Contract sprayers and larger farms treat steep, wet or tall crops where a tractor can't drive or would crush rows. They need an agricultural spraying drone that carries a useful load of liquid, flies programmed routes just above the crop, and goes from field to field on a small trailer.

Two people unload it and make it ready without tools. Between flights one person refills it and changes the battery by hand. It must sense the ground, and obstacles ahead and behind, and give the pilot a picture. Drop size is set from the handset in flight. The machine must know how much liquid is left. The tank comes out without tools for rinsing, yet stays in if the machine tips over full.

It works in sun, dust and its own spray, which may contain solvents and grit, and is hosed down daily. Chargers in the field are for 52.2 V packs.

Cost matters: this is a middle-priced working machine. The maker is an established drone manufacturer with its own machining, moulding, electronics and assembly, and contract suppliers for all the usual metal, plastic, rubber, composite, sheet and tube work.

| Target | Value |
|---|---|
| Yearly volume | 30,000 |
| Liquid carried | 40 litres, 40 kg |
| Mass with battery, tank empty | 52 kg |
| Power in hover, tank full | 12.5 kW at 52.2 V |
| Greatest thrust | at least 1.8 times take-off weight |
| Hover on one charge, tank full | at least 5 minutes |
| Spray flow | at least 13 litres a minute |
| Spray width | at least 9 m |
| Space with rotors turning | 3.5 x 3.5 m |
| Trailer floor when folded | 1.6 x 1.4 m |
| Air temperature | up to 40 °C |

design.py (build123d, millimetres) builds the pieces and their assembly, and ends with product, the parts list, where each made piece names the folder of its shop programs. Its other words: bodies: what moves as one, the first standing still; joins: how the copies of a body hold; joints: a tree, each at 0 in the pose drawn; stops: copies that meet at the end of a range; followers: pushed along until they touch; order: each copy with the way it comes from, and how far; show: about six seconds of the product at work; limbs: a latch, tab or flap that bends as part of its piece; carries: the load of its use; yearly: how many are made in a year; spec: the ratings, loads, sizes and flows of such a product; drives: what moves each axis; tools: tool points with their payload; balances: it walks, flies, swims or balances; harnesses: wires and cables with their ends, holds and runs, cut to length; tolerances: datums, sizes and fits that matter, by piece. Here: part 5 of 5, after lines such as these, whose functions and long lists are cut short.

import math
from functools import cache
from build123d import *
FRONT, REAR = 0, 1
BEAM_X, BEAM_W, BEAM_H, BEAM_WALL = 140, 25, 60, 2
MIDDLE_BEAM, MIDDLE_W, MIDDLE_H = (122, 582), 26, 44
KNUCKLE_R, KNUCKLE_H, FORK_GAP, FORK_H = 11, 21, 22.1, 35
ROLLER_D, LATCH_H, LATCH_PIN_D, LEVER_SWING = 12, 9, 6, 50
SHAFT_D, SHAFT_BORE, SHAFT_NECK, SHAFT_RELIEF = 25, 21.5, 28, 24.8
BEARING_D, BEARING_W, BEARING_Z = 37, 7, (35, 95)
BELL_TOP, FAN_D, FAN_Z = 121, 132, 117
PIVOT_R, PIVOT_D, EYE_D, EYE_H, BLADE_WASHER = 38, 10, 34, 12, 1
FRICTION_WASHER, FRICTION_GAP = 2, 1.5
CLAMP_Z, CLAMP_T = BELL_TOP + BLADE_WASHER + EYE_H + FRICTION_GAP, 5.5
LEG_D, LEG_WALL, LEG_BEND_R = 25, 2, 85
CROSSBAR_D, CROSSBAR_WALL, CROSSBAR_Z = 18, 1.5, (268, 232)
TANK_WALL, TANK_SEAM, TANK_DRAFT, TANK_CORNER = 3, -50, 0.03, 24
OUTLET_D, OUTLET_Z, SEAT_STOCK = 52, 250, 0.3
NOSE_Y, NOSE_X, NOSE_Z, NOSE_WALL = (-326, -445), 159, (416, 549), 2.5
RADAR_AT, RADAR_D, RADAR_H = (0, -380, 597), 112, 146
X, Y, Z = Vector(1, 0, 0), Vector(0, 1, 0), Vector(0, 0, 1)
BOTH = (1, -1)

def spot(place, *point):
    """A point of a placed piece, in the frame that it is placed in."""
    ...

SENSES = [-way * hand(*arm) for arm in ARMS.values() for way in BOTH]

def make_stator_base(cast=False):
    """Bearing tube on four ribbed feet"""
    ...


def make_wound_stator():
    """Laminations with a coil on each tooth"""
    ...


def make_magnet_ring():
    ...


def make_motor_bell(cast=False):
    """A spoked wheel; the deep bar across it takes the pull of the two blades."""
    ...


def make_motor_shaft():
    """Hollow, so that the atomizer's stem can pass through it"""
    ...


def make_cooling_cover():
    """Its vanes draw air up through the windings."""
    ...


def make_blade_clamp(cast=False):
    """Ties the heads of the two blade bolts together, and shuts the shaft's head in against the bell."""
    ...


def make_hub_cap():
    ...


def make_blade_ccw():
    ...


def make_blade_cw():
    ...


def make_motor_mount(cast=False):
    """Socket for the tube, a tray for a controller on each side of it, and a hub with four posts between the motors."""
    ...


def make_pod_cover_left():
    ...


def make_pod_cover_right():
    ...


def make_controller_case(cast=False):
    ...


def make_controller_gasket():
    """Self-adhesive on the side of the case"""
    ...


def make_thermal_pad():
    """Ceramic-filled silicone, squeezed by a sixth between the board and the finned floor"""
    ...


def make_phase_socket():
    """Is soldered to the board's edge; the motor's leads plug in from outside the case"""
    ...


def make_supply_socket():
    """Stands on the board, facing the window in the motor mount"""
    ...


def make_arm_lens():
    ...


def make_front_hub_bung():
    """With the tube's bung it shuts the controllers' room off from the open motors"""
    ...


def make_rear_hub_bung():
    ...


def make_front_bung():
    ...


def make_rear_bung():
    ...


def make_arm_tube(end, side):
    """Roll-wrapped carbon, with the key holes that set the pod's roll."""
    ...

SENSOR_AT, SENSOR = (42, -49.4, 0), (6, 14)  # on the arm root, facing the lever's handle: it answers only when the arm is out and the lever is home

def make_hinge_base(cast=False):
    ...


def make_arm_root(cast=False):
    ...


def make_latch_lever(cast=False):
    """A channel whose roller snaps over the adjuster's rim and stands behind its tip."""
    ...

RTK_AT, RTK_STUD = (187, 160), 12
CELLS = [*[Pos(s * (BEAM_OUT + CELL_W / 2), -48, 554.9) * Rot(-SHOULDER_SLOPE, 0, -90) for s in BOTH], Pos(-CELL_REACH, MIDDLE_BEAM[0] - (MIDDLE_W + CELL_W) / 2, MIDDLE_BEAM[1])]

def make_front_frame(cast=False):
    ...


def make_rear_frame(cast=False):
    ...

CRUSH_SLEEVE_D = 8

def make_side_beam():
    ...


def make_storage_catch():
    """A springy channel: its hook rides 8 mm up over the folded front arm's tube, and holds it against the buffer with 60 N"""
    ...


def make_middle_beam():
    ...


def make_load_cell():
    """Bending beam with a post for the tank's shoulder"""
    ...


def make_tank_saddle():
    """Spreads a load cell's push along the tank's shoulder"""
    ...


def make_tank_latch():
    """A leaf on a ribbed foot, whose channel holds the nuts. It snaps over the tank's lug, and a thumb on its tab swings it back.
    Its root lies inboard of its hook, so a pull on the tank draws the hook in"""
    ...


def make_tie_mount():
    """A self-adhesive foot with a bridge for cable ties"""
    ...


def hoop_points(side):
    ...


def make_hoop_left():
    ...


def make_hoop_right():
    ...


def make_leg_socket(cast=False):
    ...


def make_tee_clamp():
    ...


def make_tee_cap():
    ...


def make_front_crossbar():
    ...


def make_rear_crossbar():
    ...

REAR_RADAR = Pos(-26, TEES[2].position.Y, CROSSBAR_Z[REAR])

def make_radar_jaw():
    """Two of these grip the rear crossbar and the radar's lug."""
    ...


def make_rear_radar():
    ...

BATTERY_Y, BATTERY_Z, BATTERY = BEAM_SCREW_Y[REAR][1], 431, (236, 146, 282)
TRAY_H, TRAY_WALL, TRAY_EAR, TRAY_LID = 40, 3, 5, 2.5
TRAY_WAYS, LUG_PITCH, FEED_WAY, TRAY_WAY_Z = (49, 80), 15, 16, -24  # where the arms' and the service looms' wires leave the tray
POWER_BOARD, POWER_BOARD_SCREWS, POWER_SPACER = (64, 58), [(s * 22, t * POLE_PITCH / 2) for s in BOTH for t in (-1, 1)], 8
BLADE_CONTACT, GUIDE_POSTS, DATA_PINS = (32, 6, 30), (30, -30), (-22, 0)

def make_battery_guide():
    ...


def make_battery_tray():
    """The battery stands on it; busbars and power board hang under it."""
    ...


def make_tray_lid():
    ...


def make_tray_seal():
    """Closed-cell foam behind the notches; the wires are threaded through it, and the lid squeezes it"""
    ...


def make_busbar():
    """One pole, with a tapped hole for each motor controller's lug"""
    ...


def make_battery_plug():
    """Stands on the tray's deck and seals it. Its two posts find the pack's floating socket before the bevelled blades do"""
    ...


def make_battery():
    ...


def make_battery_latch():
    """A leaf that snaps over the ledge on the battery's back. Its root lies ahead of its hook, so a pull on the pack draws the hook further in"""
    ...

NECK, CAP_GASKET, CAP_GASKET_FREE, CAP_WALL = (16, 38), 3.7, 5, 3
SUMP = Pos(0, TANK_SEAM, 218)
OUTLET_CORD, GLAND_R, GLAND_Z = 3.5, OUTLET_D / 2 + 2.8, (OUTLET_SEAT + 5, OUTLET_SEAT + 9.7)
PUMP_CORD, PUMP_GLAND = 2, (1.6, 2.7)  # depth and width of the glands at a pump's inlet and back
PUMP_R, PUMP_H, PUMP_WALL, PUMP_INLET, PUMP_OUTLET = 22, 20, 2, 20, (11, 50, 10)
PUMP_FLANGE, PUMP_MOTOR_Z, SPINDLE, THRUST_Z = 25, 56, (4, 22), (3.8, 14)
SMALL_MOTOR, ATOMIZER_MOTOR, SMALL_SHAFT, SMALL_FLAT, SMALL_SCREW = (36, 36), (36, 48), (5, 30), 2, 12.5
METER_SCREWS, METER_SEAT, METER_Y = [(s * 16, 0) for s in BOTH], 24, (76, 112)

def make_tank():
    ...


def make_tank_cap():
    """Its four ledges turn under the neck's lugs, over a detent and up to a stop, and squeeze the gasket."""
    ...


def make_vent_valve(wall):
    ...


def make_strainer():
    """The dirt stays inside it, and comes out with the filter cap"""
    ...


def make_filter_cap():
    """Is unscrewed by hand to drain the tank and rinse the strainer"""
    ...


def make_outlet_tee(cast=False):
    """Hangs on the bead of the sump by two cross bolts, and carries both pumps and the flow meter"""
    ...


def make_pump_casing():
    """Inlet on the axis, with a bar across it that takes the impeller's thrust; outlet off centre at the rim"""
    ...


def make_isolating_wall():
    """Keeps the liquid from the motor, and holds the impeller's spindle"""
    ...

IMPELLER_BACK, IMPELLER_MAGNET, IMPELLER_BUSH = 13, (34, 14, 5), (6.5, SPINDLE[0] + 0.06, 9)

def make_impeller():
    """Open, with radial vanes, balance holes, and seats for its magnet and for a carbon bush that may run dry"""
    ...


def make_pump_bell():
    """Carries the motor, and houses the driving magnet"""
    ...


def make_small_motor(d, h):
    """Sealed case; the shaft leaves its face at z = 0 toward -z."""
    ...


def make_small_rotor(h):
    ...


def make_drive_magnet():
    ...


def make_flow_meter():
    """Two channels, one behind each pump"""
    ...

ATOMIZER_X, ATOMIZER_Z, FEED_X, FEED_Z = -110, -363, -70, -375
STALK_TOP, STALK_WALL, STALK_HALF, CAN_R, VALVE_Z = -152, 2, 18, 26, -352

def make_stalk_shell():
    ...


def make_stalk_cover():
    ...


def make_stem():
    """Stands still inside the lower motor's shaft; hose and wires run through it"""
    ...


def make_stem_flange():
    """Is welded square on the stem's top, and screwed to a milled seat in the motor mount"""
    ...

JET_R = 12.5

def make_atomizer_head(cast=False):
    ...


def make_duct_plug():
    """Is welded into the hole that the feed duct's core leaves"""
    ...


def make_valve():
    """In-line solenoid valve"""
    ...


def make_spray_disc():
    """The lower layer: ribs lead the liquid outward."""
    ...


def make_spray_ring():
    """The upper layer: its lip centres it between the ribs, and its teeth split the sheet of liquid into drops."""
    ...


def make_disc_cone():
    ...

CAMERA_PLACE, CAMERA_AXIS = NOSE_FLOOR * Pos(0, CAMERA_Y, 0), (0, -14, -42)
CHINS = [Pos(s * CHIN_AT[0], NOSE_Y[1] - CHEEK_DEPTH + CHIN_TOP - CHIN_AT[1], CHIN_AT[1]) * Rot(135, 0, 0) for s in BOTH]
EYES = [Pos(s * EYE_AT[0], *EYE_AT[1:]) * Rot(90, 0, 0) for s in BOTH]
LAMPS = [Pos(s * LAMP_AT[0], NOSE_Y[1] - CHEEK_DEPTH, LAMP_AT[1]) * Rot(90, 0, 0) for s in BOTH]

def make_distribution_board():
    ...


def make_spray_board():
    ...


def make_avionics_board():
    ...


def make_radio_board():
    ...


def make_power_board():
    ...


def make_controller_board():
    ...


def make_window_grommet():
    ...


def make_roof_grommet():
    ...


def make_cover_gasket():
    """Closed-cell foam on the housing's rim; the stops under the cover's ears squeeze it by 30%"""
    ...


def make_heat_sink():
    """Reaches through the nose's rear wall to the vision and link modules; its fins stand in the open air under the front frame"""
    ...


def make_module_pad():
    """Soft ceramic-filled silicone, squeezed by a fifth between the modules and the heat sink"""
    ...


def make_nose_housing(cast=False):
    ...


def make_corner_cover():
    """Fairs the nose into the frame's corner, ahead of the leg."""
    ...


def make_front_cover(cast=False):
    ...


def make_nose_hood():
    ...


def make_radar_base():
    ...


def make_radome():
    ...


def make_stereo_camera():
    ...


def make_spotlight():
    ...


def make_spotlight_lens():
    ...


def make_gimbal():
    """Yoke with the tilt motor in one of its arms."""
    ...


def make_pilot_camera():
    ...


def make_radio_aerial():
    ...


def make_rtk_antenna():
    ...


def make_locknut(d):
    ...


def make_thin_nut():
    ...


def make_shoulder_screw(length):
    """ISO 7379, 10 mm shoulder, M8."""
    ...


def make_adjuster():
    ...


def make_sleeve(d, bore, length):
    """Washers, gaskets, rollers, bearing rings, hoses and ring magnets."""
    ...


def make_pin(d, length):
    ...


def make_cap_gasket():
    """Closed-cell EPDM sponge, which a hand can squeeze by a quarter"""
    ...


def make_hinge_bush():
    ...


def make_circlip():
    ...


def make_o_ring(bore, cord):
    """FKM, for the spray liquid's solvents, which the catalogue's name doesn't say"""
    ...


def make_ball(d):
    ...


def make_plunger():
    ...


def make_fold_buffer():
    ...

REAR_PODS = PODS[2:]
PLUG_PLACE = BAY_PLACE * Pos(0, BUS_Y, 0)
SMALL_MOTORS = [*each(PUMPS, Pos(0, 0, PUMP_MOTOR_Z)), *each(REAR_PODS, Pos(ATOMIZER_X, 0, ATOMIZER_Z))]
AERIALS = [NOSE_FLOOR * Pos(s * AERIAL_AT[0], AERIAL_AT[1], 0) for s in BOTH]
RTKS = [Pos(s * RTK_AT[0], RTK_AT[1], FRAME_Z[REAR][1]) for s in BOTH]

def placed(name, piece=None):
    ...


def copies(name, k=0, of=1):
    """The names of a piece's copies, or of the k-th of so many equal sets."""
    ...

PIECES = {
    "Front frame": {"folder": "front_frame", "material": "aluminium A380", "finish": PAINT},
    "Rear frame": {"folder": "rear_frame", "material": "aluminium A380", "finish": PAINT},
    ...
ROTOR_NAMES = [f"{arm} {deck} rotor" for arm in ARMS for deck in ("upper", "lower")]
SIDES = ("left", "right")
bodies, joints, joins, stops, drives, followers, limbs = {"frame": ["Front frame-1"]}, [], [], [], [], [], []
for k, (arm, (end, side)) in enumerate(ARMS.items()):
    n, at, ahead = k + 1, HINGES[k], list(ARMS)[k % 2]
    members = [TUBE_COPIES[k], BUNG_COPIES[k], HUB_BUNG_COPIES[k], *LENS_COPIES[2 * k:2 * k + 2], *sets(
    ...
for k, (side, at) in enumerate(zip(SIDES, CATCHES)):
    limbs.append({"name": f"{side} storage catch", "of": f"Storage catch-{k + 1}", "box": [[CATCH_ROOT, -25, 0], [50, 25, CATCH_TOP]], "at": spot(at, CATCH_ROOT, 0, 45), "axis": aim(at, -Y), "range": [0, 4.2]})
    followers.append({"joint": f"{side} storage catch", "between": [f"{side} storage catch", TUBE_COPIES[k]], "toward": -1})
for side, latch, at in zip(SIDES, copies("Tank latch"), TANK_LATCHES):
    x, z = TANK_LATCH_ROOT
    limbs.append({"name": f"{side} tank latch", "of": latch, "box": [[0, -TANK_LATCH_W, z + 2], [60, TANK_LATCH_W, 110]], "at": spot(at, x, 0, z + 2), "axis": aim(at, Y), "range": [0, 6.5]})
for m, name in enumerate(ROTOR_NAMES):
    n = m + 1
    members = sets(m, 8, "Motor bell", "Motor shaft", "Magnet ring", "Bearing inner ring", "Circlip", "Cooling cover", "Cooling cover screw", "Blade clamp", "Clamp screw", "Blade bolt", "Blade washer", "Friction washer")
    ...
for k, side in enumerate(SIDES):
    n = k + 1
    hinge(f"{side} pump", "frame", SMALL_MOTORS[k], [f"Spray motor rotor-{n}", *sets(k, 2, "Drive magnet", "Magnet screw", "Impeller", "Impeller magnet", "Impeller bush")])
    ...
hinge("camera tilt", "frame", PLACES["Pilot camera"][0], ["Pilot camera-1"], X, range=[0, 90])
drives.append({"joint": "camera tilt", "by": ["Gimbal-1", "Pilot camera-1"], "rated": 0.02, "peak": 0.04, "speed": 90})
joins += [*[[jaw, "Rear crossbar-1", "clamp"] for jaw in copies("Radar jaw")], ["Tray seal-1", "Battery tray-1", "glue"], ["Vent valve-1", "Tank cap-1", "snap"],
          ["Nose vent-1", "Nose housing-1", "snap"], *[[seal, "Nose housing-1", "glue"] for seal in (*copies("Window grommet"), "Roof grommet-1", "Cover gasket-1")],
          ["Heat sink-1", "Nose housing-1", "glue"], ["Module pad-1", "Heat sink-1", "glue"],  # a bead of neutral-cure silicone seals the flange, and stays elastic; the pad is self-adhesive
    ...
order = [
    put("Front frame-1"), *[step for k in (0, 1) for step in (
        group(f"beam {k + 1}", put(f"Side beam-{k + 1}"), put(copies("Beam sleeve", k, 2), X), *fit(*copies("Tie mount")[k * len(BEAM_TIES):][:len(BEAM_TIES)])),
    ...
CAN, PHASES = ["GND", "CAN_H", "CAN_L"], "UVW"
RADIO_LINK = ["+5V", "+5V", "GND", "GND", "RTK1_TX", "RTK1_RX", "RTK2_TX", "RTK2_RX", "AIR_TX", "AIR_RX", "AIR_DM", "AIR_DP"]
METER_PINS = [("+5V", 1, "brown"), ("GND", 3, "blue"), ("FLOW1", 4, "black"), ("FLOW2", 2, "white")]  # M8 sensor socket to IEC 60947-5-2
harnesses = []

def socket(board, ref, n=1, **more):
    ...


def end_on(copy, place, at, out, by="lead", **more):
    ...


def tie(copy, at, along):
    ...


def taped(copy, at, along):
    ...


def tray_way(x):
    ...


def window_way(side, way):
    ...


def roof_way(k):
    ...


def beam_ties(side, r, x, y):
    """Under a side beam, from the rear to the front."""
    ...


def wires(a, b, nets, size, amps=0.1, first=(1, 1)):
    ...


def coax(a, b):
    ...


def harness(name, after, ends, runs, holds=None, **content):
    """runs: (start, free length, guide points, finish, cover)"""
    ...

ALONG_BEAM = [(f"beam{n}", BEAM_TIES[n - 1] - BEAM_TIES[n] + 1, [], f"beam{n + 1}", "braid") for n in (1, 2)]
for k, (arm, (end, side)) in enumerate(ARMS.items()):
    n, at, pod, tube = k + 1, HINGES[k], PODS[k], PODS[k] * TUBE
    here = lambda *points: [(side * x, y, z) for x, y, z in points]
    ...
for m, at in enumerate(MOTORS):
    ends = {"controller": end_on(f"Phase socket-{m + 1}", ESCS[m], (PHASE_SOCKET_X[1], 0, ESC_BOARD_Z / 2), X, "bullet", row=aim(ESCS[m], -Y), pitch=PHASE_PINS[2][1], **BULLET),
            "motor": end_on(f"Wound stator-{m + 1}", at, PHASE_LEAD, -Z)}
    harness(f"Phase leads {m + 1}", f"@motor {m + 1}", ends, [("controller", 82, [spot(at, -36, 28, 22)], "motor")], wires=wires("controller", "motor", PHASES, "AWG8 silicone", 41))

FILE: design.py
for k, side in enumerate(BOTH):
    n = k + 1
    here = lambda *points: [(side * x, y, z) for x, y, z in points]
    cell = lambda m: wires(f"weigh{m}", f"cell{m}", ["+5V", "GND", f"CELL{m}P", f"CELL{m}N"], "AWG28")
    feed = lambda name, net, size, amps: [[net, f"{name} fuse.1", f"{name}.2", f"{size} red silicone", amps], ["GND", f"{name} fuse.2", f"{name}.1", f"{size} black silicone", amps]]
    holds = {**beam_ties(side, (3.4, 4.8)[k], 11, -6), "tray": tray_way(side * FEED_WAY), "nose": window_way(side, "service")}
    ends = {"rtk": end_on(f"RTK antenna-{n}", RTKS[k], (0, 0, -RTK_STUD), -Z, "SMA"), "receiver": socket("Radio", 2 * n, exit=side * Z), "bridge": socket("Spray", 2 + n), f"weigh{n}": socket("Spray", 7 + n),
            "pump": end_on(f"Spray motor case-{n}", SMALL_MOTORS[k], (0, SMALL_MOTOR[0] / 2, SMALL_MOTOR[1] - 12), Y, "M8 3"), f"cell{n}": end_on(f"Load cell-{n}", CELLS[k], (-17, 0, 0), -X)}
    runs = [*ALONG_BEAM, ("beam3", 292, here((157, -140, 470), (156, -175, 440), (150, -250, 428), (134, -304, 450), (133, -312, 480)), "nose", "braid"),
            ("rtk", 138, here((185, 155, 590), (174, 142, 548)), "beam1"), (f"cell{n}", 120, here((174, 15, 552), (168, 28, 528)), "beam2", "sleeve"),
            ("pump", 420, here((122, 55, 250), (130, 96, 400), (160, 118, 510)), "beam1", "sleeve"), ("tray", 285, here((22, 100, 428), (110, 100, 500), (158, 125, 520)), "beam1", "braid"),
            ("nose", (115, 345)[k], [(125, -378, 484), (102, -356, 494)] if side > 0 else [(-128, -380, 478), (-100, -410, 450), (40, -400, 436), (96, -358, 424)], "receiver"),
            ("nose", (250, 155)[k], [(side * 115, -400, 462), ((0, -95)[k], -388, 443)], "bridge", "sleeve"), ("nose", (260, 185)[k], [(side * 115, -404, 452), ((0, -75)[k], -384, 432)], f"weigh{n}", "sleeve")]
    links = [*wires("bridge", "pump", [f"{p}{n}" for p in PHASES], "AWG24 silicone", 1.7), *cell(n)]
    slanted = {"out": Vector(0, -1, -1).normalized()}
    if side > 0:
        foot, top = hoop_points(1)[5:7]
        holds |= {"bar": tie("Rear crossbar-1", spot(REAR_RADAR, 170, 0, -CROSSBAR_D / 2 - 2.5), X),
                  **{f"leg{i}": tie("Left hoop-1", foot + (top - foot) * share - (LEG_D / 2 + 2.6) * X, (top - foot).normalized()) for i, share in ((1, 0.72), (2, 0.92))}}
        ends |= {"radar": end_on("Rear radar-1", REAR_RADAR, (123, 0, -36), Z), "echo": socket("Distribution", 9), "backup fuse": socket("Power", 3, **slanted), "backup": socket("Distribution", 2)}
        runs += [("radar", 65, [], "bar", "sleeve"), ("bar", 130, [(168, 355, 228), (180, 345, 270)], "leg1", "sleeve"), ("leg1", 150, [], "leg2", "sleeve"),
                 ("leg2", 255, [(160, 236, 530), (156, 150, 544)], "beam1", "sleeve"), ("nose", 135, [(120, -385, 494), (88, -384, 500)], "echo", "sleeve"),
                 ("backup fuse", 78, [(22, 185, 400)], "tray"), ("nose", 120, [(120, -392, 500)], "backup")]
        links += [*wires("echo", "radar", ["+24V_REAR", *CAN], "AWG24", 0.8), *feed("backup", "+52V_BACKUP", "AWG22", 0.2)]
    else:
        holds["wall"] = taped("Battery tray-1", (0, BATTERY_Y - BATTERY[1] / 2 - 1.5, BATTERY_Z - 20), Z)
        ends |= {"spray fuse": socket("Power", 1, **slanted), "spray": socket("Spray", 1), "main fuse": socket("Power", 2, **slanted), "main": socket("Distribution", 1),
                 "battery": end_on("Battery plug-1", PLUG_PLACE, (*DATA_PINS, -TRAY_WALL - 6), -Z, "solder"), "data": socket("Distribution", 7),
                 "meter": end_on("Flow meter-1", SUMP, (0, METER_Y[1] + 6, 0), Y, "M8 4", exit=Z), "flow": socket("Spray", 7),
                 "cell3": end_on("Load cell-3", CELLS[2], (-17, 0, 0), -X), "weigh3": socket("Spray", 10)}
        runs += [("spray fuse", 82, [(-24, 190, 399)], "tray"), ("main fuse", 78, [(-12, 190, 401)], "tray"), ("battery", 82, [(-15, 204, 414.5), (-15, 180, 413)], "tray", "twisted"),
                 ("cell3", 140, [(-125, 103, 562), (-145, 118, 530)], "beam1", "sleeve"),
                 ("meter", 205, [], "wall", "sleeve"), ("wall", 270, [(-20, 128, 490), (-120, 126, 545)], "beam1", "sleeve"),
                 ("nose", 120, [(-120, -392, 500)], "main"), ("nose", 150, [(-122, -392, 486), (-90, -402, 483)], "spray"),
                 ("nose", 175, [(-120, -400, 510), (-74, -380, 532)], "data", "twisted"), ("nose", 160, [(-122, -392, 450), (-88, -376, 430)], "flow", "sleeve"),
                 ("nose", 235, [(-110, -412, 458), (-32, -384, 432)], "weigh3", "sleeve")]
        links += [*feed("spray", "+52V_SPRAY>+52V", "AWG16", 14.3), *feed("main", "+52V_MAIN>+52V", "AWG20", 1.6),
                  *wires("data", "battery", CAN, "AWG28"), *[[net, f"flow.{i}", f"meter.{pin}", f"AWG28 {colour}", 0.1] for i, (net, pin, colour) in enumerate(METER_PINS, 1)], *cell(3)]
    harness(f"{SIDES[k].capitalize()} service loom", "@tank", ends, runs, holds, wires=links, cables=[coax("rtk", "receiver")])


def jumper(name, after, a, b, length, points, nets=None, size="AWG28", amps=0.1, roof=None):
    """roof: the way through the roof's grommet, and the free length above it"""
    cover = ["twisted"] * bool(nets)
    runs = [("a", length, points, "roof", *cover), ("roof", roof[1], [], "b", *cover)] if roof else [("a", length, points, "b", *cover)]
    harness(name, after, {"a": a, "b": b}, runs, roof and {"roof": roof_way(roof[0])}, **({"wires": wires("a", "b", nets, size, amps)} if nets else {"cables": [coax("a", "b")]}))


def usb(n):
    return ["+5V_VIDEO", f"DM{n}", f"DP{n}", "GND"]


BOARDS_IN = copies("Board screw")[-1]
jumper("Spray link", BOARDS_IN, socket("Distribution", 11), socket("Spray", 2), 60, [(-28, -370, 490)], [None, *CAN[1:]])  # no ground core: it would share the spray motors' return current
jumper("Avionics link", BOARDS_IN, socket("Distribution", 10), socket("Avionics", 1), 60, [(34, -375, 490)], ["+5V", "GND", "FLIGHT_H", "FLIGHT_L", "+5V_VIDEO", "GND"], "AWG24", 1.8)
jumper("Radio link", BOARDS_IN, socket("Avionics", 7), socket("Radio", 1), 60, [(62, -372, 455)], RADIO_LINK, "AWG30", 0.5)

jumper("Gimbal lead", BOARDS_IN, socket("Avionics", 6), end_on("Gimbal-1", CAMERA_PLACE, (0, 0, 0), Z), 75, [(20, -378, 440)], usb(5), amps=0.6)
jumper("Radar lead", "@hood", socket("Distribution", 8), end_on("Radar base-1", Pos(*RADAR_AT), (0, 0, 0), -Z), 70, [(6, -378, 522)], ["+24V_FRONT", *CAN], "AWG24", 0.8, roof=(0, 60))
for k, side in enumerate(BOTH):
    n, name = k + 1, SIDES[k].capitalize()
    jumper(f"{name} upper camera lead", "@hood", socket("Avionics", 1 + n), end_on(f"Stereo camera-{n}", EYES[k], (0, 0, -16), -Z), (108, 118)[k], [(8 + side * 8, -385, 485)], [*usb(n), "TRIGGER"], roof=(n, 95))
    jumper(f"{name} lower camera lead", "@hood", socket("Avionics", 3 + n), end_on(f"Stereo camera-{n + 2}", CHINS[k], (0, 0, -16), -Z), (180, 210)[k], [(14 + side * 8, -405, 450), (side * 85, -435, 462)],
           [*usb(n + 2), "TRIGGER"])
    jumper(f"{name} spotlight lead", "@hood", socket("Distribution", 11 + n), end_on(f"Spotlight-{n}", LAMPS[k], (0, 0, -16), -Z), 180, [(side * 85, -415, 510)], ["+24V_LAMPS", f"LAMP{n}"], "AWG24", 0.4)
    jumper(f"{name} aerial lead", BOARDS_IN, socket("Radio", 1 + 2 * n, exit=side * Z), end_on(f"Radio aerial-{n}", AERIALS[k], (0, 0, 8), Z), (70, 330)[k],
           [(104, -353, 472), (109, -365, 458)] if side > 0 else [(99, -358, 438), (70, -418, 440), (-80, -418, 440), (-108, -380, 450)])

if __name__ == "__main__":
    assembly = Compound(children=[
        *placed("Front frame", make_front_frame()),  # Front frame
        *placed("Rear frame", make_rear_frame()),  # Rear frame
        *placed("Side beam", make_side_beam()),  # Side beam
        *placed("Middle beam", make_middle_beam()),  # Middle beam
        *placed("Left hoop", make_hoop_left()),  # Left hoop
        *placed("Right hoop", make_hoop_right()),  # Right hoop
        *placed("Storage catch", make_storage_catch()),  # Storage catch
        *placed("Leg socket", make_leg_socket()),  # Leg socket
        *placed("Tee clamp", make_tee_clamp()),  # Tee clamp
        *placed("Tee cap", make_tee_cap()),  # Tee cap
        *placed("Front crossbar", make_front_crossbar()),  # Front crossbar
        *placed("Rear crossbar", make_rear_crossbar()),  # Rear crossbar
        *placed("Radar jaw", make_radar_jaw()),  # Radar jaw
        *placed("Battery guide", make_battery_guide()),  # Battery guide
        *placed("Battery tray", make_battery_tray()),  # Battery tray
        *placed("Tray lid", make_tray_lid()),  # Tray lid
        *placed("Busbar", make_busbar()),  # Busbar
        *placed("Power board", make_power_board()),  # Power board
        *placed("Battery latch", make_battery_latch()),  # Battery latch
        *placed("Hinge base", make_hinge_base()),  # Hinge base
        *placed("Arm root", make_arm_root()),  # Arm root
        *placed("Latch lever", make_latch_lever()),  # Latch lever
        *placed("Front bung", make_front_bung()),  # Front bung
        *placed("Rear bung", make_rear_bung()),  # Rear bung
        *placed("Front hub bung", make_front_hub_bung()),  # Front hub bung
        *placed("Rear hub bung", make_rear_hub_bung()),  # Rear hub bung
        *placed("Tray seal", make_tray_seal()),  # Tray seal
        *placed("Window grommet", make_window_grommet()),  # Window grommet
        *placed("Roof grommet", make_roof_grommet()),  # Roof grommet
        *placed("Cover gasket", make_cover_gasket()),  # Cover gasket
        *placed("Motor mount", make_motor_mount()),  # Motor mount
        *placed("Left pod cover", make_pod_cover_left()),  # Left pod cover
        *placed("Right pod cover", make_pod_cover_right()),  # Right pod cover
        *placed("Controller case", make_controller_case()),  # Controller case
        *placed("Controller board", make_controller_board()),  # Controller board
        *placed("Controller gasket", make_controller_gasket()),  # Controller gasket
        *placed("Thermal pad", make_thermal_pad()),  # Thermal pad
        *placed("Red lens", make_arm_lens()),  # Red lens
        *placed("Green lens", make_arm_lens()),  # Green lens
        *placed("Blank lens", make_arm_lens()),  # Blank lens
        *placed("Stator base", make_stator_base()),  # Stator base
        *placed("Motor bell", make_motor_bell()),  # Motor bell
        *placed("Motor shaft", make_motor_shaft()),  # Motor shaft
        *placed("Cooling cover", make_cooling_cover()),  # Cooling cover
        *placed("Blade clamp", make_blade_clamp()),  # Blade clamp
        *placed("Hub cap", make_hub_cap()),  # Hub cap
        *placed("CCW blade", make_blade_ccw()),  # CCW blade
        *placed("CW blade", make_blade_cw()),  # CW blade
        *placed("Tank", make_tank()),  # Tank
        *placed("Tank cap", make_tank_cap()),  # Tank cap
        *placed("Cap gasket", make_cap_gasket()),  # Cap gasket
        *placed("Tank saddle", make_tank_saddle()),  # Tank saddle
        *placed("Tank latch", make_tank_latch()),  # Tank latch
        *placed("Outlet tee", make_outlet_tee()),  # Outlet tee
        *placed("Pump casing", make_pump_casing()),  # Pump casing
        *placed("Isolating wall", make_isolating_wall()),  # Isolating wall
        *placed("Impeller", make_impeller()),  # Impeller
        *placed("Pump bell", make_pump_bell()),  # Pump bell
        *placed("Stem", make_stem()),  # Stem
        *placed("Stem flange", make_stem_flange()),  # Stem flange
        *placed("Stalk shell", make_stalk_shell()),  # Stalk shell
        *placed("Stalk cover", make_stalk_cover()),  # Stalk cover
        *placed("Atomizer head", make_atomizer_head()),  # Atomizer head
        *placed("Duct plug", make_duct_plug()),  # Duct plug
        *placed("Spray disc", make_spray_disc()),  # Spray disc
        *placed("Spray ring", make_spray_ring()),  # Spray ring
        *placed("Disc cone", make_disc_cone()),  # Disc cone
        *placed("Nose housing", make_nose_housing()),  # Nose housing
        *placed("Corner cover", make_corner_cover()),  # Corner cover
        *placed("Heat sink", make_heat_sink()),  # Heat sink
        *placed("Module pad", make_module_pad()),  # Module pad
        *placed("Nose hood", make_nose_hood()),  # Nose hood
        *placed("Front cover", make_front_cover()),  # Front cover
        *placed("Distribution board", make_distribution_board()),  # Distribution board
        *placed("Spray board", make_spray_board()),  # Spray board
        *placed("Avionics board", make_avionics_board()),  # Avionics board
        *placed("Radio board", make_radio_board()),  # Radio board
        *placed("Front left tube", make_arm_tube(FRONT, 1)),  # Front left tube
        *placed("Front right tube", make_arm_tube(FRONT, -1)),  # Front right tube
        *placed("Rear left tube", make_arm_tube(REAR, 1)),  # Rear left tube
        *placed("Rear right tube", make_arm_tube(REAR, -1)),  # Rear right tube
        *placed("Load cell", make_load_cell()),  # Load cell
        *placed("Tie mount", make_tie_mount()),  # Tie mount
        *placed("Beam sleeve", make_sleeve(CRUSH_SLEEVE_D + 0.1, 5.3, BEAM_W - BEAM_WALL)),  # Beam sleeve
        *placed("Middle sleeve", make_sleeve(CRUSH_SLEEVE_D + 0.1, 5.3, MIDDLE_W - BEAM_WALL)),  # Middle sleeve
        *placed("Rear radar", make_rear_radar()),  # Rear radar
        *placed("Radar base", make_radar_base()),  # Radar base
        *placed("Radome", make_radome()),  # Radome
        *placed("RTK antenna", make_rtk_antenna()),  # RTK antenna
        *placed("Radio aerial", make_radio_aerial()),  # Radio aerial
        *placed("Aerial nut", make_thin_nut()),  # Aerial nut
        *placed("Battery", make_battery()),  # Battery
        *placed("Battery plug", make_battery_plug()),  # Battery plug
        *placed("Power spacer", make_sleeve(8, 4.3, POWER_SPACER)),  # Power spacer
        *placed("Phase socket", make_phase_socket()),  # Phase socket
        *placed("Supply socket", make_supply_socket()),  # Supply socket
        *placed("Hinge bush", make_hinge_bush()),  # Hinge bush
        *placed("Hinge pin", make_shoulder_screw(2 * FORK_H)),  # Hinge pin
        *placed("Hinge nut", make_locknut(8)),  # Hinge nut
        *placed("Latch pin", make_pin(LATCH_PIN_D, 26)),  # Latch pin
        *placed("Latch roller", make_sleeve(ROLLER_D, LATCH_PIN_D + 0.04, 2 * LATCH_H)),  # Latch roller
        *placed("Latch adjuster", make_adjuster()),  # Latch adjuster
        *placed("Detent body", make_plunger()),  # Detent body
        *placed("Detent ball", make_ball(3.5)),  # Detent ball
        *placed("Lock sensor", make_pin(*SENSOR)),  # Lock sensor
        *placed("Fold buffer", make_fold_buffer()),  # Fold buffer
        *placed("Wound stator", make_wound_stator()),  # Wound stator
        *placed("Magnet ring", make_magnet_ring()),  # Magnet ring
        *placed("Bearing outer ring", make_sleeve(BEARING_D, 30.8, BEARING_W)),  # Bearing outer ring
        *placed("Bearing inner ring", make_sleeve(28.8, SHAFT_D, BEARING_W)),  # Bearing inner ring
        *placed("Circlip", make_circlip()),  # Circlip
        *placed("Blade washer", make_sleeve(26, PIVOT_D + 0.2, BLADE_WASHER)),  # Blade washer
        *placed("Friction washer", make_sleeve(26, PIVOT_D + 0.2, FRICTION_WASHER)),  # Friction washer
        *placed("Outlet seal", make_o_ring(OUTLET_D, OUTLET_CORD)),  # Outlet seal
        *placed("Thrust washer", make_sleeve(8, SPINDLE[0] + 0.1, 1)),  # Thrust washer
        *placed("Blade bolt", make_shoulder_screw(CLAMP_Z + CLAMP_T - BELL_TOP)),  # Blade bolt
        *placed("Vent valve", make_vent_valve(CAP_WALL)),  # Vent valve
        *placed("Nose vent", make_vent_valve(NOSE_WALL)),  # Nose vent
        *placed("Filter cap", make_filter_cap()),  # Filter cap
        *placed("Impeller bush", make_sleeve(*IMPELLER_BUSH)),  # Impeller bush
        *placed("Strainer", make_strainer()),  # Strainer
        *placed("Impeller magnet", make_sleeve(*IMPELLER_MAGNET)),  # Impeller magnet
        *placed("Impeller spindle", make_pin(*SPINDLE)),  # Impeller spindle
        *placed("Drive magnet", make_drive_magnet()),  # Drive magnet
        *placed("Inlet seal", make_o_ring(PUMP_INLET, PUMP_CORD)),  # Inlet seal
        *placed("Casing seal", make_o_ring(2 * PUMP_R, PUMP_CORD)),  # Casing seal
        *placed("Pump hose", make_sleeve(17, 12, 36)),  # Pump hose
        *placed("Hose clamp", make_sleeve(17.6, 16.2, 6)),  # Hose clamp
        *placed("Spray motor case", make_small_motor(*SMALL_MOTOR)),  # Spray motor case
        *placed("Spray motor rotor", make_small_rotor(SMALL_MOTOR[1])),  # Spray motor rotor
        *placed("Atomizer motor case", make_small_motor(*ATOMIZER_MOTOR)),  # Atomizer motor case
        *placed("Atomizer motor rotor", make_small_rotor(ATOMIZER_MOTOR[1])),  # Atomizer motor rotor
        *placed("Flow meter", make_flow_meter()),  # Flow meter
        *placed("Valve", make_valve()),  # Valve
        *placed("Stereo camera", make_stereo_camera()),  # Stereo camera
        *placed("Spotlight", make_spotlight()),  # Spotlight
        *placed("Spotlight lens", make_spotlight_lens()),  # Spotlight lens
        *placed("Gimbal", make_gimbal()),  # Gimbal
        *placed("Pilot camera", make_pilot_camera()),  # Pilot camera
        *placed("Catch nut", make_locknut(5)),  # Catch nut
        *placed("Tank latch nut", make_locknut(5)),  # Tank latch nut
        *placed("Leg nut", make_locknut(5)),  # Leg nut
        *placed("Collar nut", make_locknut(4)),  # Collar nut
        *placed("Jaw nut", make_locknut(4)),  # Jaw nut
        *placed("Beam screw"),  # Beam screw
        *placed("Guide screw"),  # Guide screw
        *placed("Middle screw"),  # Middle screw
        *placed("Cell screw"),  # Cell screw
        *placed("Catch bolt"),  # Catch bolt
        *placed("Tank latch bolt"),  # Tank latch bolt
        *placed("Socket screw"),  # Socket screw
        *placed("Leg bolt"),  # Leg bolt
        *placed("Tee screw"),  # Tee screw
        *placed("Jaw bolt"),  # Jaw bolt
        *placed("Tray screw"),  # Tray screw
        *placed("Busbar screw"),  # Busbar screw
        *placed("Terminal screw"),  # Terminal screw
        *placed("Plug bolt"),  # Plug bolt
        *placed("Plug screw"),  # Plug screw
        *placed("Stem screw"),  # Stem screw
        *placed("Power board screw"),  # Power board screw
        *placed("Lid screw"),  # Lid screw
        *placed("Battery latch screw"),  # Battery latch screw
        *placed("Base screw"),  # Base screw
        *placed("Root key screw"),  # Root key screw
        *placed("Mount key screw"),  # Mount key screw
        *placed("Pod screw"),  # Pod screw
        *placed("Controller screw"),  # Controller screw
        *placed("Controller board screw"),  # Controller board screw
        *placed("Motor screw"),  # Motor screw
        *placed("Cooling cover screw"),  # Cooling cover screw
        *placed("Clamp screw"),  # Clamp screw
        *placed("Pump screw"),  # Pump screw
        *placed("Spray motor screw"),  # Spray motor screw
        *placed("Magnet screw"),  # Magnet screw
        *placed("Collar bolt"),  # Collar bolt
        *placed("Meter screw"),  # Meter screw
        *placed("Stalk screw"),  # Stalk screw
        *placed("Disc screw"),  # Disc screw
        *placed("Nose screw"),  # Nose screw
        *placed("Corner screw"),  # Corner screw
        *placed("Sink screw"),  # Sink screw
        *placed("Board screw"),  # Board screw
        *placed("Hood screw"),  # Hood screw
        *placed("Radar screw"),  # Radar screw
        *placed("Gimbal screw"),  # Gimbal screw
        *placed("Cover bolt"),  # Cover bolt
    ])

SPINNING = {**{name: sense * way for name, sense, way in zip(ROTOR_NAMES, SENSES, BOTH * 4)}, **{f"{side} {what}": way for side in SIDES for what, way in (("pump", 2), ("atomizer", -2))}}
FLOWS = [{"of": "water", "bar": 1, "in": spot(at, FEED_X, 0, VALVE_Z + 42), "out": spot(at, ATOMIZER_X + JET_R, 0, FEED_Z - 4), "bore": 3.5} for at in REAR_PODS]

PIVOT_POSITION = 0.05  # both shoulders must enter the clamp's reamed holes
TOLERANCES = {name: {"features": [{"at": [s * PIVOT_R, 0, z], "position": PIVOT_POSITION} for s in BOTH]} for name, z in (("Motor bell", BELL_TOP - 5), ("Blade clamp", CLAMP_Z + CLAMP_T / 2))}

product = {
    "name": "Coaxial crop-spraying drone, 40 litres",
    "yearly": 30000,
    "pieces": PIECES,
    "bodies": bodies,
    "joins": joins,
    "joints": joints,
    "stops": stops,
    "limbs": limbs,
    "followers": followers,
    "drives": drives,
    "tools": [{"on": "Tank-1", "at": [0, TANK_SEAM, 540], "payload_kg": 40}],
    "balances": True,  # it flies; without power it stands on its hoops
    "harnesses": harnesses,
    "tolerances": TOLERANCES,
    "order": order,
    "show": [{"move": {name: 360 * way for name, way in SPINNING.items() if "rotor" in name}, "seconds": 1.5},
             {"move": {**{name: 1440 * way for name, way in SPINNING.items()}, "camera tilt": 90}, "seconds": 2.5, "steady": True},
             {"move": {**{name: 2520 * way for name, way in SPINNING.items()}, "camera tilt": 0}, "seconds": 2.5, "steady": True}],
    "carries": [{"on": ["Tank-1"], "newtons": 400}],
    "spec": {"grams": 52000, "volts": 52.2, "watts": 12500, "flows": FLOWS},
}
